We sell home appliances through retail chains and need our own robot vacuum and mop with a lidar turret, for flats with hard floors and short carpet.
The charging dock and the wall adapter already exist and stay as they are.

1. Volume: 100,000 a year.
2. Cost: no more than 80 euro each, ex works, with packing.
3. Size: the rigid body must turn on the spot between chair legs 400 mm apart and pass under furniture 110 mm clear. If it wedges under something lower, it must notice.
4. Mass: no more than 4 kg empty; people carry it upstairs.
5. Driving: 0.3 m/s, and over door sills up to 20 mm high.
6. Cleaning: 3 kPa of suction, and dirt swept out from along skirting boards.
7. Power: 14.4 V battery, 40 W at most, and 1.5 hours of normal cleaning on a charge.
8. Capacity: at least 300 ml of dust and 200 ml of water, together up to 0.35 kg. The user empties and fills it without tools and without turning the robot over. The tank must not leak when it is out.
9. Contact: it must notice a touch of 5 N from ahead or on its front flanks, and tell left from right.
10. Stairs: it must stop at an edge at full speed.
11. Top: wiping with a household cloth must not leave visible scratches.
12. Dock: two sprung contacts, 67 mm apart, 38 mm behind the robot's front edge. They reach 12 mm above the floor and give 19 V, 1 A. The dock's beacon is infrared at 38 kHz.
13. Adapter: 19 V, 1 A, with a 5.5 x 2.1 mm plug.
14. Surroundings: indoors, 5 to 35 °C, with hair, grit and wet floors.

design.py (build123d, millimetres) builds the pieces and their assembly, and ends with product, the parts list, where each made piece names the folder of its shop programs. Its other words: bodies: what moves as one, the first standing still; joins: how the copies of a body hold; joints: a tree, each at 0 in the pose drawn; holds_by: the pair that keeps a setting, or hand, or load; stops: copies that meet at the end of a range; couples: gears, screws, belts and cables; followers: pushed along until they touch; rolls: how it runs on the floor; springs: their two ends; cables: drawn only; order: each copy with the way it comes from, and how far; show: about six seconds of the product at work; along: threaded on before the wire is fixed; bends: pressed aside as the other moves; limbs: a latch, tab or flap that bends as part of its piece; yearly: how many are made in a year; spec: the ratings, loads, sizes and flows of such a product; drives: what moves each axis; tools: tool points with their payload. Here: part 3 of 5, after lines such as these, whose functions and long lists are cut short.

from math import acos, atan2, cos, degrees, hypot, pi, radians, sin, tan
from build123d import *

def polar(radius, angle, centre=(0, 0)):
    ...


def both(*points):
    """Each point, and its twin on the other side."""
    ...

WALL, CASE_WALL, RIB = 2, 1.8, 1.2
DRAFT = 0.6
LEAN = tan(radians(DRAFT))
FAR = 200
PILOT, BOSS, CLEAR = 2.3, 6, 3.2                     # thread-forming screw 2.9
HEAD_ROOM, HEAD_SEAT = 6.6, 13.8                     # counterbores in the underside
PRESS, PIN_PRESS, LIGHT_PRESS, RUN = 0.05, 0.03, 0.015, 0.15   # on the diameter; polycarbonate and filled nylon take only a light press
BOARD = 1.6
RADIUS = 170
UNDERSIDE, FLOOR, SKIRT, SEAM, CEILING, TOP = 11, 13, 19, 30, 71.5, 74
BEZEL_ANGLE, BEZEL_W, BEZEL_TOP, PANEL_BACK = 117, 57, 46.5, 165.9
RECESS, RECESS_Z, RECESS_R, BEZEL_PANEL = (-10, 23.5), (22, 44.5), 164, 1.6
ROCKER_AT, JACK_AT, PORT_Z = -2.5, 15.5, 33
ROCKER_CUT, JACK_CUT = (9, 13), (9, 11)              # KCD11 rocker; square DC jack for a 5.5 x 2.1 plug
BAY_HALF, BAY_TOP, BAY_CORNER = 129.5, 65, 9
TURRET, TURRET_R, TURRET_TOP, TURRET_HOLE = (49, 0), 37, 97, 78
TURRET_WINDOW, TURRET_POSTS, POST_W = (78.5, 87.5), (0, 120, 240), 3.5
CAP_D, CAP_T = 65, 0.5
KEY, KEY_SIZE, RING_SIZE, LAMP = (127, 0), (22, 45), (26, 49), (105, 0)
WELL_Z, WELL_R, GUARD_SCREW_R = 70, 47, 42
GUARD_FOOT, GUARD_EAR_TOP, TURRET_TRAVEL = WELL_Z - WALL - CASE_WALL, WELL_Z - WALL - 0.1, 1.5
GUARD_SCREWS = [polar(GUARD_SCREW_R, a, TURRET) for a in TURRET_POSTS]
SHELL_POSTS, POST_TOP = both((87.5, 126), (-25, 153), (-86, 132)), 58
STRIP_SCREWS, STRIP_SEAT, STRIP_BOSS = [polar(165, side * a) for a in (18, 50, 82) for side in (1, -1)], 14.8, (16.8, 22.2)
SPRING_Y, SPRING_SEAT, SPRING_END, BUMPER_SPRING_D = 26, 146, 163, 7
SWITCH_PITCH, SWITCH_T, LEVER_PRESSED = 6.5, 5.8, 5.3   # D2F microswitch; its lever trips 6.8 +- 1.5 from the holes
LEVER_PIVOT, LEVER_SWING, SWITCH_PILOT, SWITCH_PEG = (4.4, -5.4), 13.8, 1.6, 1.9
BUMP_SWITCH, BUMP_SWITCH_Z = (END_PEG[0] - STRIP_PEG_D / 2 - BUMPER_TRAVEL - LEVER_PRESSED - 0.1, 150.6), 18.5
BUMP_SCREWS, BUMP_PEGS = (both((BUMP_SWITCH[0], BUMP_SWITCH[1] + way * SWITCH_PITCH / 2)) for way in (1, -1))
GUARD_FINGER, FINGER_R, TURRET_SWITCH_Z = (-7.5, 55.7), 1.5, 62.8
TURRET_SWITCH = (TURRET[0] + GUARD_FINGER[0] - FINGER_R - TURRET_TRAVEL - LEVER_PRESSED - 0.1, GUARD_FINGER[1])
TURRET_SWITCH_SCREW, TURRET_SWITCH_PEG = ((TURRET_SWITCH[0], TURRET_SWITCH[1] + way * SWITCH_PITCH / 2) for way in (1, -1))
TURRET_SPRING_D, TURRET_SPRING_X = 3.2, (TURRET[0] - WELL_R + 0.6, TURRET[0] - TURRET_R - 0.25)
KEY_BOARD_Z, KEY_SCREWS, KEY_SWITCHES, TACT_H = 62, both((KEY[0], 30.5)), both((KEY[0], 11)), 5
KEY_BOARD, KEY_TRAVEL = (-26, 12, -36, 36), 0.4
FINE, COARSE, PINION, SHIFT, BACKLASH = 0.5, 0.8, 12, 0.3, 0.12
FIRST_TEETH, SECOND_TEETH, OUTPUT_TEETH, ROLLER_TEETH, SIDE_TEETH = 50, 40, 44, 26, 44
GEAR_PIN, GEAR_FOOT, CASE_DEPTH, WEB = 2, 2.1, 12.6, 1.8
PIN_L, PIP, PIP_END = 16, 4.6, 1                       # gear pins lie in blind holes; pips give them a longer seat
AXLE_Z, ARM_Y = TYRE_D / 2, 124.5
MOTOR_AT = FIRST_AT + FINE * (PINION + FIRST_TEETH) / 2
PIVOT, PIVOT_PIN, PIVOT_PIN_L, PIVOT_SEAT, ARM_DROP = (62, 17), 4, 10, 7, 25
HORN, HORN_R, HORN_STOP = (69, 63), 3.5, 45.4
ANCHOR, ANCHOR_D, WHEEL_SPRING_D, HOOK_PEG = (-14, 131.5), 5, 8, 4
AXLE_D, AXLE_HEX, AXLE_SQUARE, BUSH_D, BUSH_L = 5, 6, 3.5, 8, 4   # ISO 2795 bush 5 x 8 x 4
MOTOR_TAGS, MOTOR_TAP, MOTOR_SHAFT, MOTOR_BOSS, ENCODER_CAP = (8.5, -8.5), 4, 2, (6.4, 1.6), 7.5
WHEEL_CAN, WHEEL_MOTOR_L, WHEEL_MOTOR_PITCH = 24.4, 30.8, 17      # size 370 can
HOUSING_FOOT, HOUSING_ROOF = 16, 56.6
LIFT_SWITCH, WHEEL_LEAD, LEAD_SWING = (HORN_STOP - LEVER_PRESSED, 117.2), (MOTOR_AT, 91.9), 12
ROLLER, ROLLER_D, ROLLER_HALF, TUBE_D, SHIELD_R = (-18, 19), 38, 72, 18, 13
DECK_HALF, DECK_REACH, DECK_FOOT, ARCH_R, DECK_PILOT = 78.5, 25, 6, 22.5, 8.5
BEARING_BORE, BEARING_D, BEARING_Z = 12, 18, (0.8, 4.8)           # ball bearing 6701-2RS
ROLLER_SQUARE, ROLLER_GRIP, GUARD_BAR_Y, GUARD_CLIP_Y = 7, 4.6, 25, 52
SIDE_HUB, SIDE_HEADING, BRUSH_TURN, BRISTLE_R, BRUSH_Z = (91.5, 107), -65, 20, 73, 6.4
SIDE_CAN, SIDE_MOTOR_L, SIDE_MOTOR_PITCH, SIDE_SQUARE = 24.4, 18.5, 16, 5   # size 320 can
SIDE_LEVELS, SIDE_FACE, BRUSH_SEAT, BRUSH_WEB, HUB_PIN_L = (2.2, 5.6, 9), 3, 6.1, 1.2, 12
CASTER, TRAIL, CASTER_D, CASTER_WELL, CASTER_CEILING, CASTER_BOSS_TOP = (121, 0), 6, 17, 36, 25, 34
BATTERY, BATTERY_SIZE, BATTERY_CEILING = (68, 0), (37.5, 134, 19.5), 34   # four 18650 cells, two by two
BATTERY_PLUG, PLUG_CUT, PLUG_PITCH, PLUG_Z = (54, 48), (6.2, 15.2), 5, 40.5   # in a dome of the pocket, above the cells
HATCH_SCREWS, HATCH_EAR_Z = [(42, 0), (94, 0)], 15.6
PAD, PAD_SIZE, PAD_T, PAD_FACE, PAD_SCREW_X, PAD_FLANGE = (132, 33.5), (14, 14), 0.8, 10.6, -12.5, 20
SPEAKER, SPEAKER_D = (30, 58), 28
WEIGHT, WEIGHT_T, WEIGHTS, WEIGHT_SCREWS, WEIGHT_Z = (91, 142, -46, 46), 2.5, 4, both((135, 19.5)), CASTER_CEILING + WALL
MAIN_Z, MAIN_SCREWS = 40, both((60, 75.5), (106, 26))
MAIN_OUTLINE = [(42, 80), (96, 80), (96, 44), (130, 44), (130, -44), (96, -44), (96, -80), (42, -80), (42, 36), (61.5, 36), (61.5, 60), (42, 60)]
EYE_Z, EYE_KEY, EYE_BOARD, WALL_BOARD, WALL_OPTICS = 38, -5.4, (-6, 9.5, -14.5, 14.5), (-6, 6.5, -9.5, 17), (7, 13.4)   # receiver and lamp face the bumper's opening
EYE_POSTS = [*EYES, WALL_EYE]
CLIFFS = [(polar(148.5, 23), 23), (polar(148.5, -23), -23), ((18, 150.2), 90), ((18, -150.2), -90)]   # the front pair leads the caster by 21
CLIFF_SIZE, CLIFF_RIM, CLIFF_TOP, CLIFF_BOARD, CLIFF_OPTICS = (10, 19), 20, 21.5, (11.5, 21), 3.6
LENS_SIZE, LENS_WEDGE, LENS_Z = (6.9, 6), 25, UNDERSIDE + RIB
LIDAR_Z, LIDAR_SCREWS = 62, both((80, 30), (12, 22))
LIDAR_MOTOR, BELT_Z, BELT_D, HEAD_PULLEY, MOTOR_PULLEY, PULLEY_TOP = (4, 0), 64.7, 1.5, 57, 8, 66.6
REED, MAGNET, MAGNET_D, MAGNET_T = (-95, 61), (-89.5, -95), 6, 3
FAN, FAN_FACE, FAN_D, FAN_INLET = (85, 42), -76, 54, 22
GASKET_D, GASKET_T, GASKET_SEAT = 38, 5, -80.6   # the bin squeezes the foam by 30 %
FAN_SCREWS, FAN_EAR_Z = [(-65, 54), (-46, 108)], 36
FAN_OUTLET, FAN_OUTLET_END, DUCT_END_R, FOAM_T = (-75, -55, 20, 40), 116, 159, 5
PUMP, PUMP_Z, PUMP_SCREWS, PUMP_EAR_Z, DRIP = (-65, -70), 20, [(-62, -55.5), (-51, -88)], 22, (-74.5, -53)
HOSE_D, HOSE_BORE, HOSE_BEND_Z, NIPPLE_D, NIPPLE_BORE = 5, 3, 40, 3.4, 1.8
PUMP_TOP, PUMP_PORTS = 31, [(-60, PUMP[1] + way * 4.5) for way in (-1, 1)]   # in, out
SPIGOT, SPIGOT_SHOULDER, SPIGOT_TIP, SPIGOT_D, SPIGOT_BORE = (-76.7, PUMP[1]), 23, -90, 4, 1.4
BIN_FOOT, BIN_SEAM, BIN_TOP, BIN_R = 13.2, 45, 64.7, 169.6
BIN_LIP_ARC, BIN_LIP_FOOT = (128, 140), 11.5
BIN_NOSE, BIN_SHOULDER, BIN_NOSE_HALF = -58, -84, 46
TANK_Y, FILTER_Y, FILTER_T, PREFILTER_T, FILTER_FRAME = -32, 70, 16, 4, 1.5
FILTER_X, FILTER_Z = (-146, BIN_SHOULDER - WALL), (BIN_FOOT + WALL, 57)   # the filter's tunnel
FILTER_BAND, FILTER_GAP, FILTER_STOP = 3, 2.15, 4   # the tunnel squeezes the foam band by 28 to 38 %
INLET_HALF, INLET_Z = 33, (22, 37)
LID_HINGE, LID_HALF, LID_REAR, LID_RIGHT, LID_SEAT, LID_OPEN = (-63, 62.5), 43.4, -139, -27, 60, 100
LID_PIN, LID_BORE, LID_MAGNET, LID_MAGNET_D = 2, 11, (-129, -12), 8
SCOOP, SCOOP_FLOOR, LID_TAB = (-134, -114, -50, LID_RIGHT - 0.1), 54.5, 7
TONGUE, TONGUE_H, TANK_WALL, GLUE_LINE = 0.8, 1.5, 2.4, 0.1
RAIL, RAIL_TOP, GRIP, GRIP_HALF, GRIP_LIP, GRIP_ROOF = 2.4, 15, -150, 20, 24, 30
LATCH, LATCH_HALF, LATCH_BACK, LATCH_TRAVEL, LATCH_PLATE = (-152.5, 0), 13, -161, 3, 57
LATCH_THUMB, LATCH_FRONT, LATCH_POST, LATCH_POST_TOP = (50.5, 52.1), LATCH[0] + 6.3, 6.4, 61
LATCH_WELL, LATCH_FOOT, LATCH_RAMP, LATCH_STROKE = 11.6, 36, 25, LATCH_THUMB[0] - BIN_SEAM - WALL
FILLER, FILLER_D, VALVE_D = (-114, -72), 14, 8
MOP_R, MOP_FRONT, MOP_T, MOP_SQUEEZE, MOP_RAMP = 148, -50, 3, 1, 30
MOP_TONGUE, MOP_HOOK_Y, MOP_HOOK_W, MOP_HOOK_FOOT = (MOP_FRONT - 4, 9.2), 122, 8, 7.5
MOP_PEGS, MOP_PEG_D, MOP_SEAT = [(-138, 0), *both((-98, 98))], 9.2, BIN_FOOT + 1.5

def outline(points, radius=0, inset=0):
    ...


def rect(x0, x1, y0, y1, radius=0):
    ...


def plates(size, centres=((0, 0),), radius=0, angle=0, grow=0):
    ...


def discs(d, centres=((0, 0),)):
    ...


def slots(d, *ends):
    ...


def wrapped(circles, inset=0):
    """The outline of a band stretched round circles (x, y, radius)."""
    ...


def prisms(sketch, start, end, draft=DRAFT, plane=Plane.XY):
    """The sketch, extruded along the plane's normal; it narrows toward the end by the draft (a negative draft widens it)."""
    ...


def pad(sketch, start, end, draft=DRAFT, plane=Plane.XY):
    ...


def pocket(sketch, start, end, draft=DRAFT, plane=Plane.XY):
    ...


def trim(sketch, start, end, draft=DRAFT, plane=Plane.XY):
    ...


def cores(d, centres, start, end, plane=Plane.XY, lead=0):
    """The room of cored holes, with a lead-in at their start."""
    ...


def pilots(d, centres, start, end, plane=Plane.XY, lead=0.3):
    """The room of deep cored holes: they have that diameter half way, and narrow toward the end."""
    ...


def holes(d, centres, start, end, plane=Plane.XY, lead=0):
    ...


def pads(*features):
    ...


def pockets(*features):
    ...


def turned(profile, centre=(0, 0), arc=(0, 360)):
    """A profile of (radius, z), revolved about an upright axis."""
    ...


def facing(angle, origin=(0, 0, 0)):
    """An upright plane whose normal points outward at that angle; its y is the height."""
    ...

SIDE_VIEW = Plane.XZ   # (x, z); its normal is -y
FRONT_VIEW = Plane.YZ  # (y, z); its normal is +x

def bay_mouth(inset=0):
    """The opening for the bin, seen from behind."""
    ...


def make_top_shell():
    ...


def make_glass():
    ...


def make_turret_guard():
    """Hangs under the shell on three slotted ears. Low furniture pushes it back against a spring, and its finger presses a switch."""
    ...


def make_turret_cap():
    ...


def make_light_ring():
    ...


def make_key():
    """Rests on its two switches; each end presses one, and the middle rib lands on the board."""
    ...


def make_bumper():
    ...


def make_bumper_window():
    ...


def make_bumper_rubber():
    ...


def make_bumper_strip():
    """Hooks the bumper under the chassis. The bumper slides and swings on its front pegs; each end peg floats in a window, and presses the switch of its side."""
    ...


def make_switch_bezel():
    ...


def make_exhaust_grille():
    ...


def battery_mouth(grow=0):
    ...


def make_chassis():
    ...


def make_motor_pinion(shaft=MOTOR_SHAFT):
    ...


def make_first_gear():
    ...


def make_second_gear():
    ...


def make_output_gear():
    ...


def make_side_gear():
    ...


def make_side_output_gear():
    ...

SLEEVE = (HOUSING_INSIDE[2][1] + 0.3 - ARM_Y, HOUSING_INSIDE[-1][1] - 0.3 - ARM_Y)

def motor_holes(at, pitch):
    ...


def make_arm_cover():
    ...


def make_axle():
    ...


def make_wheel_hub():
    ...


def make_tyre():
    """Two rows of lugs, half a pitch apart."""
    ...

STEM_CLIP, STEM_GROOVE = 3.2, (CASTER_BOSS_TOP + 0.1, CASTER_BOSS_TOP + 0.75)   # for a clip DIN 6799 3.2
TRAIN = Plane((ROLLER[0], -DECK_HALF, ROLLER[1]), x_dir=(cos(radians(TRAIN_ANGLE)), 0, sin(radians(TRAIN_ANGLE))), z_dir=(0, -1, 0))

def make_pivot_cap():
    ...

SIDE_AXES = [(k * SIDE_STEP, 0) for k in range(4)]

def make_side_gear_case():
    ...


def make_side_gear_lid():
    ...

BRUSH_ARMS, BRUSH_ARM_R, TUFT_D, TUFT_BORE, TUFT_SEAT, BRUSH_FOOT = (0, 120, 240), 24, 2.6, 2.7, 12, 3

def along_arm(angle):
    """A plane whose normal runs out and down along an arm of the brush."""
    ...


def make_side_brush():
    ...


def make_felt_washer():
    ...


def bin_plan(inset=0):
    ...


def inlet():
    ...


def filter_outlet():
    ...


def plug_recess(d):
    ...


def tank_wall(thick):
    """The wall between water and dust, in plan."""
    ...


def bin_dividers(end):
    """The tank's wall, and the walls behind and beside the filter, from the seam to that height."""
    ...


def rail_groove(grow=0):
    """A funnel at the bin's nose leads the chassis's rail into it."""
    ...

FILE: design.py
def make_bin_tub():
    """Its tongue runs round the rim and along the tank's wall, and is bonded into the top's rebate and groove."""
    dividers, floor, grip = bin_dividers(BIN_FOOT + 1), BIN_FOOT + WALL, rect(-FAR, GRIP, -GRIP_HALF, GRIP_HALF, 4)
    with BuildPart() as tub:
        pad(bin_plan(), BIN_SEAM, BIN_LIP_FOOT)
        # The bottom is cut back, but for a lip under each rear corner
        with BuildPart(mode=Mode.SUBTRACT):
            add(turned([(0, 0), (171, 0), (171, BIN_FOOT + 2.5), (168.5, BIN_FOOT), (0, BIN_FOOT)]))
            add([turned([(167, 0), (172, 0), (172, 20), (167, 20)], arc=arc) for arc in (BIN_LIP_ARC, (-BIN_LIP_ARC[1], -BIN_LIP_ARC[0]))], mode=Mode.SUBTRACT)
        pad(bin_plan(1 + GLUE_LINE), BIN_SEAM, BIN_SEAM + TONGUE_H, 0)
        pocket(bin_plan(WALL), BIN_SEAM + TONGUE_H, floor)
        # Inner walls, and the backs of the rail's groove and of the finger hollow
        with BuildPart():
            pads(prisms(rail_groove(WALL), floor, RAIL_TOP + 0.3 + WALL), prisms(rect(-FAR, GRIP + WALL, -GRIP_HALF - WALL, GRIP_HALF + WALL, 4 + WALL), floor, GRIP_ROOF + WALL))
            trim(bin_plan(1.2), BIN_SEAM, BIN_FOOT)
            add(dividers)
        pad(tank_wall(TONGUE) & bin_plan(1 + GLUE_LINE), BIN_SEAM, BIN_SEAM + TONGUE_H, 0)
        pad(discs(MOP_PEG_D + 2.8, MOP_PEGS), floor, MOP_SEAT + MAGNET_T + 1.5)   # blind seats for the mop's pegs and magnets
        # The fingers hook behind the rear wall from below while the thumb presses the latch
        pockets(prisms(grip & bin_plan(WALL + 0.2), BIN_FOOT, GRIP_ROOF), prisms(rect(-FAR, GRIP - 10, -GRIP_HALF, GRIP_HALF), BIN_FOOT, GRIP_LIP))
        pockets(prisms(rail_groove(), BIN_FOOT, RAIL_TOP + 0.3, 0), prisms(filter_outlet(), FILTER_Z[0] + FILTER_STOP, BIN_SEAM, -DRAFT),
                prisms(inlet(), BIN_NOSE + 1, BIN_NOSE - 3, 0, FRONT_VIEW),
                cores(FAN_INLET, [FAN], BIN_SHOULDER + 1, BIN_SHOULDER - 3, FRONT_VIEW),
                cores(VALVE_D, [(PUMP[1], PUMP_Z)], BIN_SHOULDER + 1, BIN_SHOULDER - 3, FRONT_VIEW),
                cores(MOP_PEG_D + 0.3, MOP_PEGS, BIN_FOOT, MOP_SEAT, lead=0.4), cores(MAGNET_D + RUN, MOP_PEGS, MOP_SEAT, MOP_SEAT + MAGNET_T))
    return tub.part


def hatch_plan(grow=0, front=BIN_NOSE - 2.4):
    step = BIN_SHOULDER + 3 - grow
    return outline([(front, LID_HALF + grow), (LID_REAR - grow, LID_HALF + grow), (LID_REAR - grow, LID_RIGHT - grow), (step, LID_RIGHT - grow),
                    (step, -LID_HALF - grow), (front, -LID_HALF - grow)], 1)


def make_bin_top():
    dividers, ceiling = bin_dividers(BIN_TOP - 1), BIN_TOP - WALL
    well, scoop = rect(-FAR, LATCH_FRONT + 0.3, -LATCH_HALF, LATCH_HALF), [v + way * WALL for v, way in zip(SCOOP, (-1, 1, -1, 1))]
    with BuildPart() as top:
        pad(bin_plan(), BIN_SEAM, BIN_TOP)
        add(turned([(BIN_R, BIN_SEAM + 3), (172, BIN_SEAM + 3), (172, BIN_TOP), (168.8, BIN_TOP), (169, BIN_SEAM + 3.6)]), mode=Mode.SUBTRACT)
        trim(bay_mouth(0.3), 0, -FAR, 0, FRONT_VIEW)
        with BuildPart(mode=Mode.SUBTRACT):
            pad(bin_plan(WALL), BIN_SEAM, ceiling)
            trim(bay_mouth(0.3 + WALL), 0, -FAR, 0, FRONT_VIEW)
        add(dividers)
        pad(rect(FILTER_X[0] - 1, FILTER_X[1] + 1, FILTER_Y - 9, FILTER_Y - 7), ceiling, FILTER_Z[1])   # roof of the filter's tunnel
        # Sunk seats: lid and its finger scoop, latch, fill plug, magnet
        with BuildPart():
            pads(prisms(hatch_plan(2.2, BIN_NOSE - 1), ceiling, LID_SEAT - WALL), prisms(rect(-FAR, LATCH[0] + 8.4, -LATCH_HALF - WALL, LATCH_HALF + WALL), ceiling, BIN_SEAM),
                 prisms(plug_recess(FILLER_D + 14), ceiling, ceiling - WALL), prisms(discs(MAGNET_D + 3, [MAGNET]), ceiling, ceiling - 2.5),
                 prisms(rect(*scoop, 3 + WALL), ceiling, SCOOP_FLOOR - WALL), prisms(rect(BIN_SHOULDER - 1, BIN_SHOULDER + 2, -BIN_NOSE_HALF, TANK_Y + 4), ceiling, LID_SEAT - WALL))
            trim(bin_plan(1.2), BIN_SEAM, BIN_TOP)
        pad(discs(LATCH_WELL + 3.4, [LATCH]), BIN_SEAM, LATCH_FOOT - WALL)
        pockets(prisms(hatch_plan(0.3, BIN_NOSE - 2.3), LID_SEAT, BIN_TOP + 1, -DRAFT), prisms(hatch_plan(-3.5, LID_HINGE[0] - 8), LID_SEAT, LID_SEAT - WALL, 0),
                prisms(well, BIN_SEAM + WALL, BIN_TOP + 1, -DRAFT), prisms(plug_recess(FILLER_D + 10), BIN_TOP, ceiling, 0), cores(FILLER_D, [FILLER], ceiling, ceiling - WALL),
                cores(MAGNET_D + RUN, [MAGNET], BIN_TOP, BIN_TOP - MAGNET_T, lead=0.3),
                prisms(rect(*SCOOP, 3), BIN_TOP, SCOOP_FLOOR), prisms(discs(LATCH_WELL, [LATCH]), BIN_SEAM + WALL, LATCH_FOOT),
                prisms(filter_outlet(), FILTER_Z[1] - FILTER_STOP, BIN_SEAM, -DRAFT),
                cores(FAN_INLET, [FAN], BIN_SHOULDER + 1, BIN_SHOULDER - 3, FRONT_VIEW), cores(LID_PIN - LIGHT_PRESS, [LID_HINGE], -50, 50, SIDE_VIEW))
        # Post of the latch, and the ear for the magnet that keeps the lid shut
        pads(prisms(discs(LATCH_POST, [LATCH]), LATCH_FOOT, LATCH_POST_TOP),
             prisms(slots(LID_MAGNET_D + 3.4, (LID_MAGNET, (LID_MAGNET[0] - 5, LID_MAGNET[1]))), LID_SEAT, LID_SEAT - MAGNET_T - 1.4))
        pockets(pilots(PILOT, [LATCH], LATCH_POST_TOP, LATCH_POST_TOP - 11), prisms(discs(3.2, [LATCH]), LATCH_FOOT - WALL, LATCH_POST_TOP - 13),
                cores(LID_MAGNET_D + RUN, [LID_MAGNET], LID_SEAT, LID_SEAT - MAGNET_T, lead=0.3))
        # Rebate and groove for the tub's tongue and its adhesive
        with BuildPart(mode=Mode.SUBTRACT):
            pad(bin_plan(1), BIN_SEAM, BIN_SEAM + TONGUE_H + GLUE_LINE, 0)
            pocket(bin_plan(WALL + GLUE_LINE), BIN_SEAM, BIN_SEAM + TONGUE_H + GLUE_LINE, 0)
            pad(tank_wall(TONGUE + 2 * GLUE_LINE) & bin_plan(1), BIN_SEAM, BIN_SEAM + TONGUE_H + GLUE_LINE, 0)
    return top.part


def make_bin_lid():
    x, z = LID_HINGE
    with BuildPart() as lid:
        pad(hatch_plan(0, x), BIN_TOP, LID_SEAT + 1, 0)
        pocket(hatch_plan(-2.5, x - 8), LID_SEAT + 1, BIN_TOP - 1.6, 2)
        pocket(rect(x - 5, x - 2, 2.5 - LID_HALF, LID_HALF - 2.5), LID_SEAT + 1, BIN_TOP - 1.6, 0)
        pad(discs(2 * (BIN_TOP - z), [LID_HINGE]), -LID_HALF, LID_HALF, 0, SIDE_VIEW)
        pad(discs(LID_MAGNET_D + 3, [LID_MAGNET]), BIN_TOP - 1.6, LID_SEAT + 0.2)
        holes(LID_MAGNET_D + RUN, [LID_MAGNET], LID_SEAT + 0.2, LID_SEAT + MAGNET_T, lead=0.3)
        pad(rect(SCOOP[0] + 3, SCOOP[1] - 3, LID_RIGHT - LID_TAB, LID_RIGHT + 2, 1.5), BIN_TOP, z, 0)   # a fingertip in the scoop lifts this tab
        pockets(*(cores(LID_PIN + RUN, [LID_HINGE], side * LID_HALF, side * (LID_HALF - LID_BORE), SIDE_VIEW, 0.3) for side in (1, -1)))
    return lid.part


def make_lid_seal():
    with BuildPart() as seal:
        pad(hatch_plan(-0.2, LID_HINGE[0] - 4.5), 0, 1.5, 0)   # the lid squeezes it to 1
        pocket(hatch_plan(-3.4, LID_HINGE[0] - 7.8), 0, 1.5, 0)
    return seal.part


def make_bin_latch():
    """Slides on a sleeve 21 long. The shell's ramp presses it down as the bin goes in; a lip on its pad keeps the thumb there as the bin is drawn out."""
    half, (thumb, thumb_top), crest, sleeve = LATCH_HALF - 0.3, LATCH_THUMB, BAY_TOP + LATCH_TRAVEL - 0.5, LATCH_FOOT + LATCH_STROKE + 0.5
    post = LATCH_POST - (sleeve + LATCH_POST_TOP - 2 * LATCH_FOOT) * LEAN   # half way up the sleeve
    ramp = outline([(LATCH_BACK + 0.9, LATCH_PLATE + 1), (LATCH_BACK + 7.6, LATCH_PLATE + 1), (LATCH_BACK + 7.5, BAY_TOP - 0.6), (LATCH_BACK + 0.9, crest)])
    with BuildPart() as latch:
        pad(outline([(-168.4, thumb), (LATCH_BACK + 2, thumb), (LATCH_BACK + 2.1, LATCH_PLATE), (LATCH_FRONT, LATCH_PLATE), (LATCH_FRONT, LATCH_PLATE + WALL),
                     (LATCH_BACK + 2.9, LATCH_PLATE + WALL), (LATCH_BACK + 2.8, BAY_TOP), (LATCH_BACK + 0.9, crest), (LATCH_BACK + 0.1, crest),
                     (LATCH_BACK - 0.1, thumb_top), (-166.8, thumb_top), (-167, thumb_top + 1.2), (-168.3, thumb_top + 1.2), (-168.4, thumb_top)]), -20, 20, 0, SIDE_VIEW)
        with BuildPart(mode=Mode.INTERSECT):
            pads(prisms(rect(-FAR, 0, -half, half), LATCH_PLATE, 70), prisms(rect(-FAR, 0, -half, half), LATCH_PLATE, 45))
        with BuildPart():
            pad(ramp, -20, 20, 0, SIDE_VIEW)
            trim(plates((30, WALL), both((LATCH[0], 8))), LATCH_PLATE, 70)
        pads(*(prisms(discs(LATCH_POST + 2.7, [LATCH]), LATCH_PLATE, end) for end in (sleeve, LATCH_POST_TOP)))
        pockets(pilots(post + 0.25, [LATCH], sleeve, LATCH_POST_TOP))
    return latch.part


def make_fill_plug():
    """A bead holds it under the tank's roof. The lips under its middle are moulded shut and then slit: they let air in as the pump draws, and water presses them together."""
    seat = FILLER_D / 2
    with BuildPart() as plug:
        add(turned([(0, 0), (5.2, 0), (5.3, -5), (6.4, -5), (seat + 0.8, -3), (seat + 0.8, -WALL - 0.4), (seat + 0.3, -WALL), (seat + 0.3, 0), (11, 0), (11, 1.4), (10.6, 1.8), (0, 1.8)]))
        pad(slots(8, ((-10, 0), (-12, 0))), 0, 1.2, 0)
        pad(outline([(-1.3, 0.1), (1.3, 0.1), (0.6, -4), (-0.6, -4)]), -1.8, 1.8, 0, SIDE_VIEW)
        pocket(outline([(-1, 1.9), (1, 1.9), (0.15, -3.4), (-0.15, -3.4)]), -1.2, 1.2, 0, SIDE_VIEW)
    return plug.part


def make_inlet_flap():
    with BuildPart() as flap:
        pad(rect(-INLET_HALF - 3, INLET_HALF + 3, INLET_Z[0] - 3, BIN_SEAM - 1, 1.5), 0, 0.5, 0)
    return flap.part


def filter_frame(grow=0):
    (x0, x1), (z0, z1), inset = FILTER_X, FILTER_Z, FILTER_GAP - grow
    return rect(x0 + inset, x1 - inset, z0 + inset, z1 - inset)


def make_foam_filter():
    with BuildPart() as foam:
        pad(filter_frame(0.4 - FILTER_FRAME), 0, PREFILTER_T, 0)
    return foam.part


def mop_plan(radius, front):
    with BuildSketch() as sketch:
        Circle(radius)
        add(rect(-FAR, front, -FAR, FAR), mode=Mode.INTERSECT)
        fillet(sketch.vertices().filter_by(lambda v: abs(v.Y) > 1), 5)
    return sketch.sketch


def mop_ramp(z, lift=0):
    """The point of the ramp under the mop's nose at that height."""
    x, top = MOP_TONGUE
    return x - (top - z + lift) / tan(radians(MOP_RAMP)), z


MOP_SOLE = [mop_ramp(MOP_T), MOP_TONGUE, (MOP_FRONT - 1.2, MOP_TONGUE[1]), (MOP_FRONT, MOP_TONGUE[1] + 0.6)]


def make_mop_carrier():
    """Three pegs with magnets hang it under the bin; its nose is a ramp for sills, and lies in the chassis's hooks.

    The water rises in its trough to the collars, and so reaches all outlets at once."""
    top, rim, trough = MOP_T + WALL, UNDERSIDE - 0.4, plates((11, 216), [(DRIP[0], 0)], 3)
    outlets = [(DRIP[0], y) for y in range(-100, 101, 25)]
    with BuildPart() as carrier:
        pad(mop_plan(MOP_R - 1, MOP_FRONT), MOP_T, rim)
        pocket(outline([*MOP_SOLE, (0, MOP_SOLE[-1][1]), (0, 0), (MOP_SOLE[0][0], 0)]), -FAR, FAR, 0, SIDE_VIEW)
        with BuildPart(mode=Mode.SUBTRACT):
            pad(mop_plan(MOP_R - 2.6, MOP_FRONT), rim, top)
            pocket(outline([mop_ramp(0, WALL + 0.2), mop_ramp(FLOOR, WALL + 0.2), (0, FLOOR), (0, 0)]), -FAR, FAR, 0, SIDE_VIEW)
        pads(prisms(trough, top, rim), prisms(discs(MOP_PEG_D, MOP_PEGS), top, MOP_SEAT), prisms(plates((56, 1.8), both((DRIP[0] - 33, 45)), 0.8), top, rim))
        pocket(plates((8.2, 213.2), [(DRIP[0], 0)], 1.6), rim, top)
        pad(discs(4.4, outlets), top, top + 0.8, 0)
        pockets(cores(2, outlets, top + 0.8, MOP_T), cores(MAGNET_D + RUN, MOP_PEGS, MOP_SEAT, MOP_SEAT - MAGNET_T, lead=0.2),
                prisms(discs(MAGNET_D, MOP_PEGS), MOP_T, MOP_SEAT - MAGNET_T - 1.6))
    return carrier.part


def make_fan_gasket():
    with BuildPart() as gasket:
        pad(discs(GASKET_D), 0, GASKET_T, 0)
        holes(FAN_INLET, [(0, 0)], 0, GASKET_T)
    return gasket.part


def spigot_riser():
    return pilots(SPIGOT_BORE + 0.2, [SPIGOT], SPIGOT_SHOULDER + 6, PUMP_Z - 1.1, lead=0)


def make_tank_spigot():
    """Its probe opens the tank's valve as the bin goes in; its nipple takes the pump's suction hose."""
    block, axis = plates((6, 6), [SPIGOT], 1), [(SPIGOT[1], PUMP_Z)]
    with BuildPart() as spigot:
        pads(*(prisms(block, PUMP_Z, end) for end in (FLOOR, SPIGOT_SHOULDER)), prisms(discs(SPIGOT_D, [SPIGOT]), SPIGOT_SHOULDER, SPIGOT_SHOULDER + 6, 2),
             prisms(discs(SPIGOT_D, axis), SPIGOT[0], SPIGOT_TIP + 1, 0, FRONT_VIEW), prisms(discs(SPIGOT_D, axis), SPIGOT_TIP + 1, SPIGOT_TIP, 15, FRONT_VIEW))
        pockets(pilots(2.8, [SPIGOT], FLOOR, PUMP_Z - 2.8, lead=0), spigot_riser(), pilots(SPIGOT_BORE, axis, SPIGOT_TIP, SPIGOT[0], FRONT_VIEW, 0))
    return spigot.part

def make_exhaust_duct():
    """Its z runs along the robot's -y."""
    x0, x1, z0, z1 = FAN_OUTLET
    with BuildPart() as duct:
        pad(rect(x0 - 1.4, x1 + 1.4, z0 - 1.4, z1 + 1.4, 3.4), 4 - FAN_OUTLET_END, -RADIUS, 0)
        pocket(rect(x0 + 0.1, x1 - 0.1, z0 + 0.1, z1 - 0.1, 2), 0, -RADIUS, 0)
        x, y = polar(1, BEZEL_ANGLE)
        split(bisect_by=Plane((x * DUCT_END_R, 0, -y * DUCT_END_R), z_dir=(x, 0, -y)), keep=Keep.BOTTOM)
    return duct.part


def make_exhaust_foam():
    with BuildPart() as foam:
        pad(rect(-24, 8, SKIRT + 0.5, 44, 1), 0, FOAM_T, 0)
    return foam.part


def make_battery_hatch():
    with BuildPart() as hatch:
        pads(prisms(battery_mouth(-0.25), UNDERSIDE, FLOOR), prisms(discs(9.4, HATCH_SCREWS), FLOOR, HATCH_EAR_Z))
        pockets(prisms(discs(HEAD_ROOM, HATCH_SCREWS), UNDERSIDE, HEAD_SEAT), cores(CLEAR, HATCH_SCREWS, HEAD_SEAT, HATCH_EAR_Z))
    return hatch.part


PAD_BEND, PAD_RETURN, PAD_TAIL = 0.8, 4, 4.5


def make_charging_pad():
    half, top = PAD_SIZE[0] / 2, PAD_FLANGE - PAD_FACE
    with BuildPart() as strip:
        with BuildSketch(Plane.XZ):
            Polygon((half, PAD_RETURN), (half - PAD_T, PAD_RETURN), (half - PAD_T, PAD_T), (PAD_T - half, PAD_T), (PAD_T - half, top), (PAD_SCREW_X - PAD_TAIL, top),
                    (PAD_SCREW_X - PAD_TAIL, top - PAD_T), (-half, top - PAD_T), (-half, 0), (half, 0), align=None)
        extrude(amount=PAD_SIZE[1] / 2, both=True)
        for radius, corners in ((PAD_BEND, [(half - PAD_T, PAD_T), (PAD_T - half, PAD_T), (-half, top - PAD_T)]), (PAD_BEND + PAD_T, [(half, 0), (-half, 0), (PAD_T - half, top)])):
            fillet([e for e in strip.edges().filter_by(Axis.Y) if any(hypot(e.center().X - x, e.center().Z - z) < 0.01 for x, z in corners)], radius)
        holes(CLEAR, [(PAD_SCREW_X, 0)], top, top - PAD_T)
    return strip.part


def make_counterweight():
    """Four of these plates in the nose keep the caster down when bin and tank are full."""
    with BuildPart() as plate:
        pad(rect(*WEIGHT, 3), 0, WEIGHT_T, 0)
        pockets(cores(8.6, [CASTER], 0, WEIGHT_T), cores(BOSS + 1, MAIN_SCREWS[2:], 0, WEIGHT_T), cores(CLEAR, WEIGHT_SCREWS, 0, WEIGHT_T))
    return plate.part


def make_cliff_housing():
    """An opaque holder. Lamp and receiver each have a chamber and a window of their own; the wall between them reaches the board."""
    wide, long = CLIFF_SIZE[0] - 2.6, (CLIFF_SIZE[1] - 2.6 - RIB) / 2
    with BuildPart() as cup:
        pads(prisms(plates(CLIFF_SIZE, radius=1, grow=-RUN / 2), CLIFF_RIM, UNDERSIDE), prisms(plates(CLIFF_BOARD, radius=1), CLIFF_RIM, CLIFF_TOP, 0))
        pockets(prisms(plates((wide, long), both((0, (long + RIB) / 2)), 0.2), CLIFF_TOP, LENS_Z), prisms(plates((5, 4.8), both((0, CLIFF_OPTICS)), 0.4), LENS_Z, UNDERSIDE, 0))
    return cup.part


def make_cliff_lens():
    """A prism that passes infrared light and bends it by 15 degrees toward its thick end: the two beams of a sensor meet on the floor."""
    wide, long = LENS_SIZE
    with BuildPart() as lens:
        pad(outline([(0, 0), (long, 0), (long, 0.8), (0, 0.8 + long * tan(radians(LENS_WEDGE)))]), -wide, wide, 0, FRONT_VIEW)
        trim(plates(LENS_SIZE, [(0, long / 2)]), 0, 5)
    return lens.part


def make_main_board():
    with BuildPart() as board:
        pad(outline(MAIN_OUTLINE, 2), 0, BOARD, 0)
        holes(CLEAR, MAIN_SCREWS, 0, BOARD)
    return board.part


def make_key_board():
    with BuildPart() as board:
        pad(rect(*KEY_BOARD, 2), 0, BOARD, 0)
        holes(CLEAR, [(0, y) for _, y in KEY_SCREWS], 0, BOARD)
    return board.part


def make_eye_board(size=EYE_BOARD):
    with BuildPart() as board:
        pad(rect(*size, 1), 0, BOARD, 0)
        holes(CLEAR, [(0, 0)], 0, BOARD)
        pocket(slots(2, ((EYE_KEY, 0), (EYE_KEY - 2, 0))), 0, BOARD, 0)   # its key aims it
    return board.part


def make_wall_eye_board():
    return make_eye_board(WALL_BOARD)


def make_cliff_board():
    with BuildPart() as board:
        pad(plates(CLIFF_BOARD, radius=1), 0, BOARD, 0)
    return board.part


WHEEL_SPRING_X = (ANCHOR[0] + ANCHOR_D / 2 + 0.05, HORN[0] - HOOK_PEG / 2)
WHEEL_SPRING_L = WHEEL_SPRING_X[1] - WHEEL_SPRING_X[0]
WHEEL_WIRE, BUMPER_WIRE, LATCH_WIRE, TURRET_WIRE, LATCH_SPRING_D = 0.8, 0.5, 0.7, 0.35, 10.8


def coil(outer, wire, length):
    with BuildPart() as spring:
        pad(discs(outer), 0, length, 0)
        holes(outer - 2 * wire, [(0, 0)], 0, length)
    return spring.part


def make_wheel_spring():
    return coil(WHEEL_SPRING_D, WHEEL_WIRE, WHEEL_SPRING_L)


def make_bumper_spring():
    return coil(BUMPER_SPRING_D, BUMPER_WIRE, SPRING_END - SPRING_SEAT)


def make_latch_spring():
    return coil(LATCH_SPRING_D, LATCH_WIRE, LATCH_PLATE - LATCH_FOOT)


def make_turret_spring():
    return coil(TURRET_SPRING_D, TURRET_WIRE, TURRET_SPRING_X[1] - TURRET_SPRING_X[0])


# ======================================================================== Bought parts
def screw(d, length, pointed=True):
    head, high, tip = {2: (3.8, 1.66, 1.6) if pointed else (4, 1.6, 0.24), 2.2: (4.2, 1.8, 1.76), 2.5: (5, 2.1, 0.3), 2.9: (5.5, 2.4, 2.3)}[d]
    with BuildPart() as part:
        add(turned([(0, -length), (0.1 * d if pointed else 0.38 * d, -length), (d / 2, tip - length), (d / 2, 0), (head / 2, 0), (head / 2, 0.55 * high), (0.32 * head, high), (0, high)]))
        pockets(*(prisms(plates((0.55 * head, 0.13 * head), angle=a), high, 0.4 * high, 0) for a in (0, 90)))
    return part.part


def dowel(d, length):
    with BuildPart() as pin:
        pad(discs(d), 0, length, 0)
        chamfer(pin.edges().filter_by(GeomType.CIRCLE), d / 10)
    return pin.part


def washer(bore, outside, thickness):
    return coil(outside, (outside - bore) / 2, thickness)


def make_bush():
    return coil(BUSH_D, (BUSH_D - AXLE_D) / 2 - 0.01, BUSH_L)


def magnet(d):
    with BuildPart() as disc:
        pad(discs(d), 0, MAGNET_T, 0)
        chamfer(disc.edges().filter_by(GeomType.CIRCLE), 0.2)
    return disc.part


def make_stem_clip():
    with BuildPart() as clip:
        pad(discs(7), 0, 0.6, 0)
        pockets(cores(STEM_CLIP, [(0, 0)], 0, 0.6), prisms(rect(0, 5, -1.35, 1.35), 0, 0.6, 0))
    return clip.part


def bearing_ring(bore, outside):
    return washer(bore, outside, BEARING_Z[1] - BEARING_Z[0])


def motor_can(d, length, pitch, thread, shaft=MOTOR_SHAFT, boss=MOTOR_BOSS, encoder=False):
    """A can motor: its face on z = 0, its shaft along +z. An encoder lies with the tags under a closed cap, which has a grommet for the leads."""
    with BuildPart() as can:
        pad(discs(d), 0, -length, 0)
        chamfer(can.edges().filter_by(GeomType.CIRCLE), 0.6)
        pad(discs(boss[0]), 0, boss[1], 0)
        if encoder:
            pads(prisms(discs(d), -length, -length - ENCODER_CAP, 0), prisms(plates((7.6, 3), [(0, d / 2 - 0.5)]), -length - 0.5, -length - 3.1, 0))
            holes(14, [(0, 0)], -length - 3, -length - 6.4)
        else:
            pad(plates((0.5, 2), [(x, 0) for x in MOTOR_TAGS]), -length, -length - 3, 0)
        pockets(cores(shaft + 0.06, [(0, 0)], boss[1], -length - 3), cores(thread, both((0, pitch / 2)), 0, -MOTOR_TAP))
    return can.part


def motor_shaft(length, out, d=MOTOR_SHAFT, encoder=False):
    with BuildPart() as shaft:
        pad(discs(d), out, -length - (6 if encoder else -1), 0)
        chamfer(shaft.edges().sort_by(Axis.Z)[-1], 0.2)
        if encoder:
            pad(discs(13), -length - 3.4, -length - 6, 0)
    return shaft.part


def make_microswitch():
    x, y = LEVER_PIVOT
    with BuildPart() as body:
        pad(rect(-1.5, 5, -6.4, 6.4, 0.4), 0, SWITCH_T, 0)
        pad(plates((3.5, 0.9), [(-3.25, tag) for tag in (-5.08, 0, 5.08)]), 2.7, 3.1, 0)
        holes(2.1, both((0, SWITCH_PITCH / 2)), 0, SWITCH_T)
        pockets(cores(1.1, [LEVER_PIVOT], 0.85, 4.95), prisms(rect(x, 5, y - 0.3, y + 0.3), 0.85, 4.95, 0))
    return body.part


def make_switch_lever():
    x, y = LEVER_PIVOT
    with BuildPart() as lever:
        pad(outline([(x, y - 0.2), (5.5, y - 0.2), (8.7, 9), (8.5, 9), (5.34, y), (x, y)]) + discs(1, [LEVER_PIVOT]), 0.9, 4.9, 0)
    return lever.part


def snap_in(cut, panel, depth):
    """The body of a part that snaps into a cut-out, with a sprung barb at each end; the panel's face is z = 0."""
    end = cut[1] / 2 - 0.1
    with BuildPart() as body:
        pad(plates(cut, grow=-0.1), 0, -depth, 0)
        for way in (1, -1):
            pad(outline([(way * u, z) for u, z in ((end - 0.2, -panel - 0.05), (end + 0.6, -panel - 0.05), (end - 0.2, -panel - 3.5))]), -1.5, 1.5, 0, Plane.YZ)
    return body.part


def make_rocker_body():
    housing = snap_in(ROCKER_CUT, BEZEL_PANEL, 10)
    with BuildPart() as body:
        add(housing)
        pads(prisms(plates((10.5, 15), radius=0.6), 0, 1.6, 0), prisms(plates((2.8, 0.5), both((0, 3.5))), -10, -15, 0))
        pocket(plates((7.4, 11.4)), 1.6, -4, 0)
        holes(1.5, [(0, 0)], -4.4, 4.4, Plane.YZ)
    return body.part


def make_rocker():
    with BuildPart() as rocker:
        pad(outline([(-4.6, -1.6), (4.6, -1.6), (5.2, 2), (0, 2.7), (-5, 4.2)]), -3.5, 3.5, 0, Plane.YZ)
        pad(discs(1.4), -4.2, 4.2, 0, Plane.YZ)
    return rocker.part


def make_jack():
    housing = snap_in(JACK_CUT, BEZEL_PANEL, 11)
    with BuildPart() as jack:
        add(housing)
        pads(prisms(plates((11, 13), radius=0.6), 0, 1.6, 0), prisms(plates((2.4, 0.4), both((0, 3))), -11, -15, 0))
        holes(6, [(0, 0)], 1.6, -8, lead=0.3)
        pad(discs(2), -8, 0.4, 0)
    return jack.part


def make_key_switch():
    with BuildPart() as body:
        pad(plates((6, 6)), 0, 3.5, 0)
        holes(3.6, [(0, 0)], 3.5, 1.7)
    return body.part


def make_key_plunger():
    with BuildPart() as plunger:
        pad(discs(3.5), 2, TACT_H, 0)
    return plunger.part


def make_speaker():
    with BuildPart() as speaker:
        add(turned([(0, 1.2), (12, 0.6), (12, 0), (SPEAKER_D / 2, 0), (SPEAKER_D / 2, 3), (8, 3.6), (8, 5.5), (0, 5.5)]))
    return speaker.part


def make_reed_switch():
    with BuildPart() as reed:
        pad(plates((4, 14), radius=0.5), 0, 3, 0)   # upright, as the magnet's field is
    return reed.part


def blades(centre=(0, 0), grow=0):
    return plates((4, 0.8), [(centre[0], centre[1] + k * PLUG_PITCH) for k in (-1, 0, 1)], grow=grow)


def make_battery():
    (wide, long, high), socket, socket_top = BATTERY_SIZE, (BATTERY_PLUG[0] - BATTERY[0], BATTERY_PLUG[1]), PLUG_Z - FLOOR - 1.5
    with BuildPart() as pack:
        pad(rect(-wide / 2, wide / 2, 0, high, 8), -long / 2, long / 2, 0, SIDE_VIEW)
        pad(plates((18, 110)), high - 1, BATTERY_CEILING - FLOOR, 0)   # protection board under a foam pad
        pad(plates(PLUG_CUT, [socket], grow=1), high / 2, socket_top, 0)   # the socket stands on the cells
        pocket(blades(socket, 0.01), socket_top, socket_top - 5.5, 0)
    return pack.part


def make_battery_plug():
    """Snaps into the dome's roof from below; the pack is pushed onto its blades."""
    housing = snap_in(PLUG_CUT, WALL, 6)
    with BuildPart() as plug:
        add(housing)
        pads(prisms(plates(PLUG_CUT, grow=1), 0, 1.2, 0), prisms(blades(), 1.2, 6.5, 0))
    return plug.part


def make_lidar_base():
    ears = [(x - TURRET[0], y) for x, y in LIDAR_SCREWS]
    motor = LIDAR_MOTOR[0] - TURRET[0]
    with BuildPart() as base:
        pads(prisms(wrapped([(0, 0, 35), (motor, 0, 14)]), LIDAR_Z - WALL, LIDAR_Z, 0), prisms(discs(62), LIDAR_Z - 8, LIDAR_Z - WALL, 0),
             prisms(slots(7.4, *((ear, (ear[0] / 2, ear[1] / 2)) for ear in ears)), LIDAR_Z - WALL, LIDAR_Z, 0),
             prisms(discs(25), LIDAR_Z, LIDAR_Z + 9, 0), prisms(plates((10, 5), [(0, 32.5)]), LIDAR_Z - 7, LIDAR_Z - WALL, 0))
        pockets(cores(CLEAR, ears, LIDAR_Z - WALL, LIDAR_Z), cores(6.5, [(motor, 0)], LIDAR_Z - WALL, LIDAR_Z),
                cores(2.2, motor_holes(motor, SIDE_MOTOR_PITCH), LIDAR_Z - WALL, LIDAR_Z))
    return base.part


def pulley(root, rim, foot, top):
    return [(rim, foot), (rim, BELT_Z - 1), (root, BELT_Z - 0.8), (root, BELT_Z + 0.8), (rim, BELT_Z + 1), (rim, top)]


def make_lidar_head():
    root, optics = HEAD_PULLEY / 2, sum(TURRET_WINDOW) / 2
    with BuildPart() as head:
        add(turned([(12.55, LIDAR_Z + 0.1), (15, LIDAR_Z + 0.1), *pulley(root, root + 1.2, LIDAR_Z + 1, 68), (32, 70), (32, 90.5), (30.5, 92), (0, 92), (0, LIDAR_Z + 9.2), (12.55, LIDAR_Z + 9.2)]))
        pockets(cores(6, [(11, optics)], 33, 22, facing(60)), cores(8, [(-11, optics)], 33, 22, facing(60)))   # laser and lens
    return head.part


def make_lidar_pulley():
    with BuildPart() as wheel:
        add(turned([(1 - PRESS / 2, LIDAR_Z + 0.8), *pulley(MOTOR_PULLEY / 2, MOTOR_PULLEY / 2 + 1.2, LIDAR_Z + 0.8, PULLEY_TOP), (1 - PRESS / 2, PULLEY_TOP)]))
    return wheel.part


def make_lidar_belt():
    path = wrapped([(*TURRET, (HEAD_PULLEY + BELT_D) / 2), (*LIDAR_MOTOR, (MOTOR_PULLEY + BELT_D) / 2)]).wire()
    with BuildPart() as belt:
        with BuildSketch(Plane(path @ 0, z_dir=path % 0)):
            Circle(BELT_D / 2)
        sweep(path=path)
    return belt.part


def make_fan_housing():
    x0, x1, z0, z1 = FAN_OUTLET
    back = FAN_FACE + 22
    with BuildPart() as fan:
        pads(prisms(discs(FAN_D, [FAN]), FAN_FACE, back, 0, FRONT_VIEW), prisms(rect(x0, x1, z0, z1, 2), -FAN[0], -FAN_OUTLET_END, 0, SIDE_VIEW),
             prisms(discs(GASKET_D, [FAN]), FAN_FACE, GASKET_SEAT, 0, FRONT_VIEW), prisms(discs(28, [FAN]), back, back + 3.5, 0, FRONT_VIEW), prisms(plates((30, 30), [FAN], 6), back + 3.5, back + 5, 0, FRONT_VIEW),
             prisms(slots(7.4, (FAN_SCREWS[0], (FAN_SCREWS[0][0], 61)), (FAN_SCREWS[1], (back - 1, 104))), FAN_EAR_Z, FAN_EAR_Z + WALL, 0))
        pockets(cores(FAN_D - 3, [FAN], FAN_FACE + 1.5, back - 1.5, FRONT_VIEW), cores(FAN_INLET, [FAN], GASKET_SEAT, FAN_FACE + 2, FRONT_VIEW),
                prisms(rect(x0 + 1.5, x1 - 1.5, z0 + 1.5, z1 - 1.5, 1), -FAN[0], -FAN_OUTLET_END, 0, SIDE_VIEW),
                cores(3.06, [FAN], back - 2, back + 3, FRONT_VIEW), cores(CLEAR, FAN_SCREWS, FAN_EAR_Z, FAN_EAR_Z + WALL))
    return fan.part


def make_fan_impeller():
    with BuildPart() as impeller:
        pads(prisms(discs(45), 14, 15.2, 0), prisms(discs(20), 15.2, 20.3, 0), prisms(discs(3), 11, 24.8, 0),
             *(prisms(plates((13, 0.9), [polar(15.5, 40 * k)], angle=40 * k + 35), 3, 14, 0) for k in range(9)))
    return impeller.part


def make_pump():
    x, y = PUMP
    with BuildPart() as pump:
        pads(prisms(plates((17, 18), [PUMP], 2), FLOOR + 1, PUMP_TOP, 0), prisms(discs(15.5, [(x, PUMP_Z + 2.5)]), -y, 34 - y, 0, SIDE_VIEW),
             prisms(discs(NIPPLE_D, PUMP_PORTS), PUMP_TOP, PUMP_TOP + 3, 0), prisms(discs(NIPPLE_D + 0.4, PUMP_PORTS), PUMP_TOP + 3, PUMP_TOP + 5, 10),
             prisms(slots(7, (PUMP_SCREWS[0], (PUMP_SCREWS[0][0], y)), (PUMP_SCREWS[1], (x, PUMP_SCREWS[1][1]))), PUMP_EAR_Z, PUMP_EAR_Z + WALL, 0))
        pockets(cores(CLEAR, PUMP_SCREWS, PUMP_EAR_Z, PUMP_EAR_Z + WALL), cores(NIPPLE_BORE, PUMP_PORTS, PUMP_TOP + 5, PUMP_TOP - 4),
                prisms(slots(NIPPLE_BORE + 1, PUMP_PORTS), PUMP_TOP - 3, PUMP_TOP - 5, 0))
    return pump.part


def hose(start, end):
    """An arch from one upright nipple to another."""
    (x0, y0, _), (x1, y1, _) = start, end
    crown = ((x0 + x1) / 2, (y0 + y1) / 2, HOSE_BEND_Z + hypot(x1 - x0, y1 - y0) / 2)
    with BuildPart() as tube:
        with BuildLine():
            Line(start, (x0, y0, HOSE_BEND_Z))
            ThreePointArc((x0, y0, HOSE_BEND_Z), crown, (x1, y1, HOSE_BEND_Z))
            Line((x1, y1, HOSE_BEND_Z), end)
        with BuildSketch(Plane(start)):
            Circle(HOSE_D / 2)
            Circle(HOSE_BORE / 2, mode=Mode.SUBTRACT)
        sweep()
    return tube.part


def make_water_valve():
    """Only a short, thin lip grips the spigot."""
    seat, lip = VALVE_D / 2 + 0.25, SPIGOT_D / 2 - 0.12
    with BuildPart() as valve:
        add(turned([(2.4, 1), (5, 1), (5, 0), (seat, 0), (seat, -WALL - 0.1), (seat + 0.45, -WALL - 0.1), (seat + 0.45, -WALL - 0.6), (2.9, -3.2), (2.5, -4.8), (lip, -4.8), (lip, -4), (2.3, -3)]))
    return valve.part


def make_filter():
    pleats, inset = 22, FILTER_GAP + FILTER_FRAME / 2
    x0, x1, z0, z1 = FILTER_X[0] + inset, FILTER_X[1] - inset, FILTER_Z[0] + inset, FILTER_Z[1] - inset
    crests = [(x0 + k * (x1 - x0) / (2 * pleats), 0.5 + k % 2 * (FILTER_T - PREFILTER_T - 2.4)) for k in range(2 * pleats + 1)]
    with BuildPart() as cassette:
        pad(filter_frame(), 0, FILTER_T, 0)
        pocket(filter_frame(-FILTER_FRAME), 0, FILTER_T, 0)
        pad(outline(crests + [(x, w + 1.8) for x, w in reversed(crests)]), -z0, -z1, 0, SIDE_VIEW)
        pad(plates((14, FILTER_FRAME), [((x0 + x1) / 2, z1)]), FILTER_T, FILTER_T + 6, 0)   # pull tab
    return cassette.part


def make_filter_band():
    with BuildPart() as foam:
        pad(filter_frame(FILTER_BAND), 5, FILTER_T - 5, 0)
        pocket(filter_frame(), 0, FILTER_T, 0)
    return foam.part


def make_mop_pad():
    """The robot settles on its pile with what the wheel springs leave: 2 to 4 N."""
    with BuildPart() as cloth:
        pad(mop_plan(MOP_R, MOP_FRONT), 0, MOP_T + MOP_SQUEEZE, 0)
        pocket(outline([mop_ramp(-3), MOP_TONGUE, (0, MOP_TONGUE[1]), (0, -3)]), -FAR, FAR, 0, SIDE_VIEW)
    return cloth.part


def make_tuft():
    arm = along_arm(0)
    with BuildPart() as tuft:
        pad(discs(TUFT_D), TUFT_SEAT + 1.5, BRUSH_ARM_R + 1, 0, arm)
        for plane, wide, high in ((arm.offset(BRUSH_ARM_R + 1), TUFT_D, TUFT_D), (facing(0, (44, 0, 2.1)), 5, 2.6), (facing(0, (BRISTLE_R, 0, 1.05)), 8, 2)):
            with BuildSketch(plane):
                Ellipse(wide / 2, high / 2)
        loft(ruled=True)
    return tuft.part


def roller_strip(thickness):
    """A chevron along the roller, on a wide foot for the glue, notched where the guard's bars cross it."""
    with BuildPart() as strip:
        with BuildSketch(mode=Mode.PRIVATE) as section:
            Circle(ROLLER_D / 2)
            add(rect(0, ROLLER_D, -thickness / 2, thickness / 2), mode=Mode.INTERSECT)
            add(discs(TUBE_D + 2) & rect(0, ROLLER_D, -3, 3))
            Circle(TUBE_D / 2 + 0.02, mode=Mode.SUBTRACT)
        add(Solid.extrude_linear_with_rotation(section.sketch.face(), (0, 0, 0), (0, 0, ROLLER_HALF - 0.5), 40))
        add(turned([(12, GUARD_BAR_Y - 1.6), (22, GUARD_BAR_Y - 1.6), (22, GUARD_BAR_Y + 1.6), (12, GUARD_BAR_Y + 1.6)], arc=(-40, 80)), mode=Mode.SUBTRACT)
        mirror(about=Plane.XY)
    return strip.part


# ======================================================================== Places
SIDES = (1, -1)   # left, right
FLIP = Rotation(180, 0, 0)
ARMS = [Plane((0, side * ARM_Y, AXLE_Z), x_dir=(1, 0, 0), z_dir=(0, side, 0)).location for side in SIDES]
SIDE_DRIVES = [Location((SIDE_HUB[0], side * SIDE_HUB[1], FLOOR), (0, 0, side * SIDE_HEADING)) for side in SIDES]
BRUSHES = [Location((SIDE_HUB[0], side * SIDE_HUB[1], 0), (0, 0, side * (SIDE_HEADING + 90 - BRUSH_TURN))) for side in SIDES]
SIDE_GEARS = [[drive * Pos(*axis) * Rotation(0, 0, -side * BRUSH_TURN * (-SIDE_TEETH / PINION) ** k) for k, axis in enumerate(SIDE_AXES)] for side, drive in zip(SIDES, SIDE_DRIVES)]
WHEEL_MOTORS = [arm * Pos(MOTOR_AT, 0) * Rotation(0, 0, turn) for arm, turn in zip(ARMS, (180, 0))]   # their leads leave at the top
CLIFF_PLACES = [Location((*centre, 0), (0, 0, angle)) for centre, angle in CLIFFS]
EYE_PLACES = [Location((*centre, EYE_Z), (0, 0, angle)) for centre, angle in EYE_POSTS]
ROLLER_DRIVE, ROLLER_AXIS = TRAIN.location, TRAIN.offset(-DECK_HALF).location
BEZEL, GRILLE = facing(-BEZEL_ANGLE).location, facing(BEZEL_ANGLE).location
ALONG_X, ALONG_Y = FRONT_VIEW.location, SIDE_VIEW.location
ROCKER_PLACE, JACK_PLACE = (BEZEL * Pos(x, PORT_Z, RECESS_R) for x in (ROCKER_AT, JACK_AT))
LIFT_SWITCHES = [Pos(*LIFT_SWITCH, HOUSING_ROOF), Pos(LIFT_SWITCH[0], -LIFT_SWITCH[1], HOUSING_ROOF + SWITCH_T) * FLIP]
BUMP_SWITCHES = [Pos(*BUMP_SWITCH, BUMP_SWITCH_Z), Pos(BUMP_SWITCH[0], -BUMP_SWITCH[1], BUMP_SWITCH_Z + SWITCH_T) * FLIP]
TURRET_SWITCH_PLACE, TURRET_SPRING_Z = Pos(*TURRET_SWITCH, TURRET_SWITCH_Z), WELL_Z + TURRET_SPRING_D / 2
PIVOT_PIN_Y = [ARM_Y + end + way * (PIVOT_SEAT - PIVOT_PIN_L / 2) for end, way in zip(SLEEVE, (1, -1))]
LIDAR_DRIVE = Pos(*LIDAR_MOTOR, LIDAR_Z - WALL)
LIDAR_MOTOR_L = 12.5   # size 300 can
FILTER_PLACE = ALONG_Y * Pos(0, 0, 0.05 - FILTER_Y)
FLAP_PLACE = Location((BIN_NOSE - WALL - 0.5, 0, BIN_SEAM + 1), (0, DRAFT, 0)) * Pos(0, 0, -BIN_SEAM - 1) * ALONG_X

# Sockets of the main board: x, y, turn, pins, pitch (JST GH 1.25 and ZH 1.5 for 1 A, PH 2.0 for 2 A, XH 2.5 for 3 A, VH 3.96 for 10 A).
# Unlike leads that reach each other's sockets differ in series or pin count
SOCKETS = {
    "left wheel": (74.5, 75.5, 0, 7, 2), "right wheel": (74.5, -75.5, 180, 7, 2), "left side cliff": (89, 75.5, 0, 3, 2), "right side cliff": (89, -75.5, 180, 3, 2),
    "left brush": (91.5, 65.3, 270, 2, 1.5), "right brush": (91.5, -66, 270, 2, 1.5), "fan": (51, 66, 0, 4, 2.5), "roller": (47, -63, 90, 2, 2.5),
    "battery": (72, 44, 90, 3, 3.96), "power": (47, -50, 90, 4, 2.5), "speaker": (64, 66, 0, 2, 1.25), "lidar": (78, 66, 0, 6, 2), "pump": (67.3, -66.5, 0, 3, 2.5),
    "reed": (77, -66, 0, 2, 1.25), "wall eye": (91.5, -55, 270, 3, 1.5), "left eye": (105, 39.5, 0, 5, 2), "right eye": (105, -39.5, 180, 5, 2),
    "left cliff": (118, 39.5, 0, 3, 2), "right cliff": (118, -39.5, 180, 3, 2), "left bump": (47.5, 75.5, 0, 2, 2), "right bump": (47.5, -75.5, 180, 2, 2),
    "front eye": (123.5, 3, 270, 5, 2), "pads": (123, 17, 270, 2, 2.5), "keys": (123.5, -13, 270, 6, 1.5), "turret": (47.5, 31.5, 0, 2, 2)}
EYE_SOCKET, WALL_SOCKET, CLIFF_SOCKET, KEY_SOCKET = (-3.2, -9), (0, -6.2), (0, 7.2), (-21, -20)


def at(place, x=0, y=0, z=0):
    return [round(v, 3) for v in (place * Pos(x, y, z)).position]


def standing(centres, z, place=Location()):
    return [place * Pos(x, y, z) for x, y in centres]


def hanging(centres, z, place=Location()):
    return [place * Pos(x, y, z) * FLIP for x, y in centres]


if __name__ == "__main__":
    pinion, first_gear, second_gear, output_gear = make_motor_pinion(), make_first_gear(), make_second_gear(), make_output_gear()
    side_gear, side_output, side_case, side_lid, side_brush = make_side_gear(), make_side_output_gear(), make_side_gear_case(), make_side_gear_lid(), make_side_brush()
    arm_cover, axle, hub, tyre, bush, wheel_spring = make_arm_cover(), make_axle(), make_wheel_hub(), make_tyre(), make_bush(), make_wheel_spring()
    wheel_motor = motor_can(WHEEL_CAN, WHEEL_MOTOR_L, WHEEL_MOTOR_PITCH, 2.5, encoder=True)
    wheel_rotor = motor_shaft(WHEEL_MOTOR_L, 7.5, encoder=True)
    side_motor, side_rotor = motor_can(SIDE_CAN, SIDE_MOTOR_L, SIDE_MOTOR_PITCH, 2), motor_shaft(SIDE_MOTOR_L, 6.5)
    switch, lever, key_switch, key_plunger = make_microswitch(), make_switch_lever(), make_key_switch(), make_key_plunger()
    eye, cliff, cliff_cup, charge_pad, pivot_cap = make_eye_board(), make_cliff_board(), make_cliff_housing(), make_charging_pad(), make_pivot_cap()
    bristles, blade, tuft, felt, bumper_spring = roller_strip(2.6), roller_strip(1.4), make_tuft(), make_felt_washer(), make_bumper_spring()
    gear_pin, pivot_pin, short_pin = dowel(GEAR_PIN, PIN_L), dowel(PIVOT_PIN, PIVOT_PIN_L), dowel(GEAR_PIN, HUB_PIN_L)
    short_screw, usual_screw, long_screw, case_screw = (screw(2.9, length) for length in (6.5, 9.5, 13, 22))
    small_screw, cover_screw, m2_screw, m25_screw = screw(2.2, 6.5), screw(2.2, 9.5), screw(2, 4, False), screw(2.5, 5, False)
    cliff_lens, weight, guard_washer = make_cliff_lens(), make_counterweight(), washer(3.2, 7, 0.5)
    switch_screw, side_pin, axle_washer, small_magnet, lid_magnet = screw(2, 10), dowel(GEAR_PIN, 14), washer(2.2, 5, 0.3), magnet(MAGNET_D), magnet(LID_MAGNET_D)
    assembly = Compound(children=[
        Location() * make_chassis(),  # Chassis-1
        Location() * make_top_shell(),  # Top shell-1
        *[p * long_screw for p in hanging(SHELL_POSTS, POST_TOP - WALL)],  # Shell screw
        Location((0, 0, TOP)) * make_glass(),  # Glass-1
        Location((*TURRET, 0)) * make_turret_guard(),  # Turret guard-1
        Location((*TURRET, TURRET_TOP - CAP_T)) * make_turret_cap(),  # Turret cap-1
        *[p * guard_washer for p in hanging(GUARD_SCREWS, GUARD_FOOT - 0.1)],  # Guard washer

        *[p * small_screw for p in hanging(GUARD_SCREWS, GUARD_FOOT - 0.6)],  # Guard screw
        ALONG_X * Pos(0, TURRET_SPRING_Z, TURRET_SPRING_X[0]) * make_turret_spring(),  # Turret spring-1
        TURRET_SWITCH_PLACE * switch,  # Turret switch-1
        TURRET_SWITCH_PLACE * lever,  # Turret switch lever-1
        Pos(*TURRET_SWITCH_SCREW, TURRET_SWITCH_Z) * FLIP * switch_screw,  # Turret switch screw-1
        Location((*KEY, TOP)) * make_light_ring(),  # Light ring-1
        Location((*KEY, 0)) * make_key(),  # Key-1
        Location((*KEY, KEY_BOARD_Z)) * make_key_board(),  # Key board-1
        *[p * key_switch for p in standing(KEY_SWITCHES, KEY_BOARD_Z + BOARD)],  # Key switch
        *[p * key_plunger for p in standing(KEY_SWITCHES, KEY_BOARD_Z + BOARD)],  # Key plunger
        *[p * usual_screw for p in hanging(KEY_SCREWS, KEY_BOARD_Z)],  # Key board screw
        BEZEL * make_switch_bezel(),  # Switch bezel-1
        ROCKER_PLACE * make_rocker_body(),  # Power switch-1
        ROCKER_PLACE * make_rocker(),  # Rocker-1
        JACK_PLACE * make_jack(),  # Charging jack-1
        GRILLE * make_exhaust_grille(),  # Exhaust grille-1
        # Bumper
        Location() * make_bumper(),  # Bumper-1
        Location() * make_bumper_window(),  # Bumper window-1
        Location() * make_bumper_rubber(),  # Bumper rubber-1
        Location() * make_bumper_strip(),  # Bumper strip-1
        *[p * small_screw for p in hanging(STRIP_SCREWS, STRIP_SEAT)],  # Strip screw
        *[ALONG_X * Pos(side * SPRING_Y, SEAM, SPRING_SEAT) * bumper_spring for side in SIDES],  # Bumper spring
        *[p * switch for p in BUMP_SWITCHES],  # Bumper switch
        *[p * lever for p in BUMP_SWITCHES],  # Bumper switch lever
        *[p * switch_screw for p in standing(BUMP_SCREWS, BUMP_SWITCH_Z + SWITCH_T)],  # Bumper switch screw
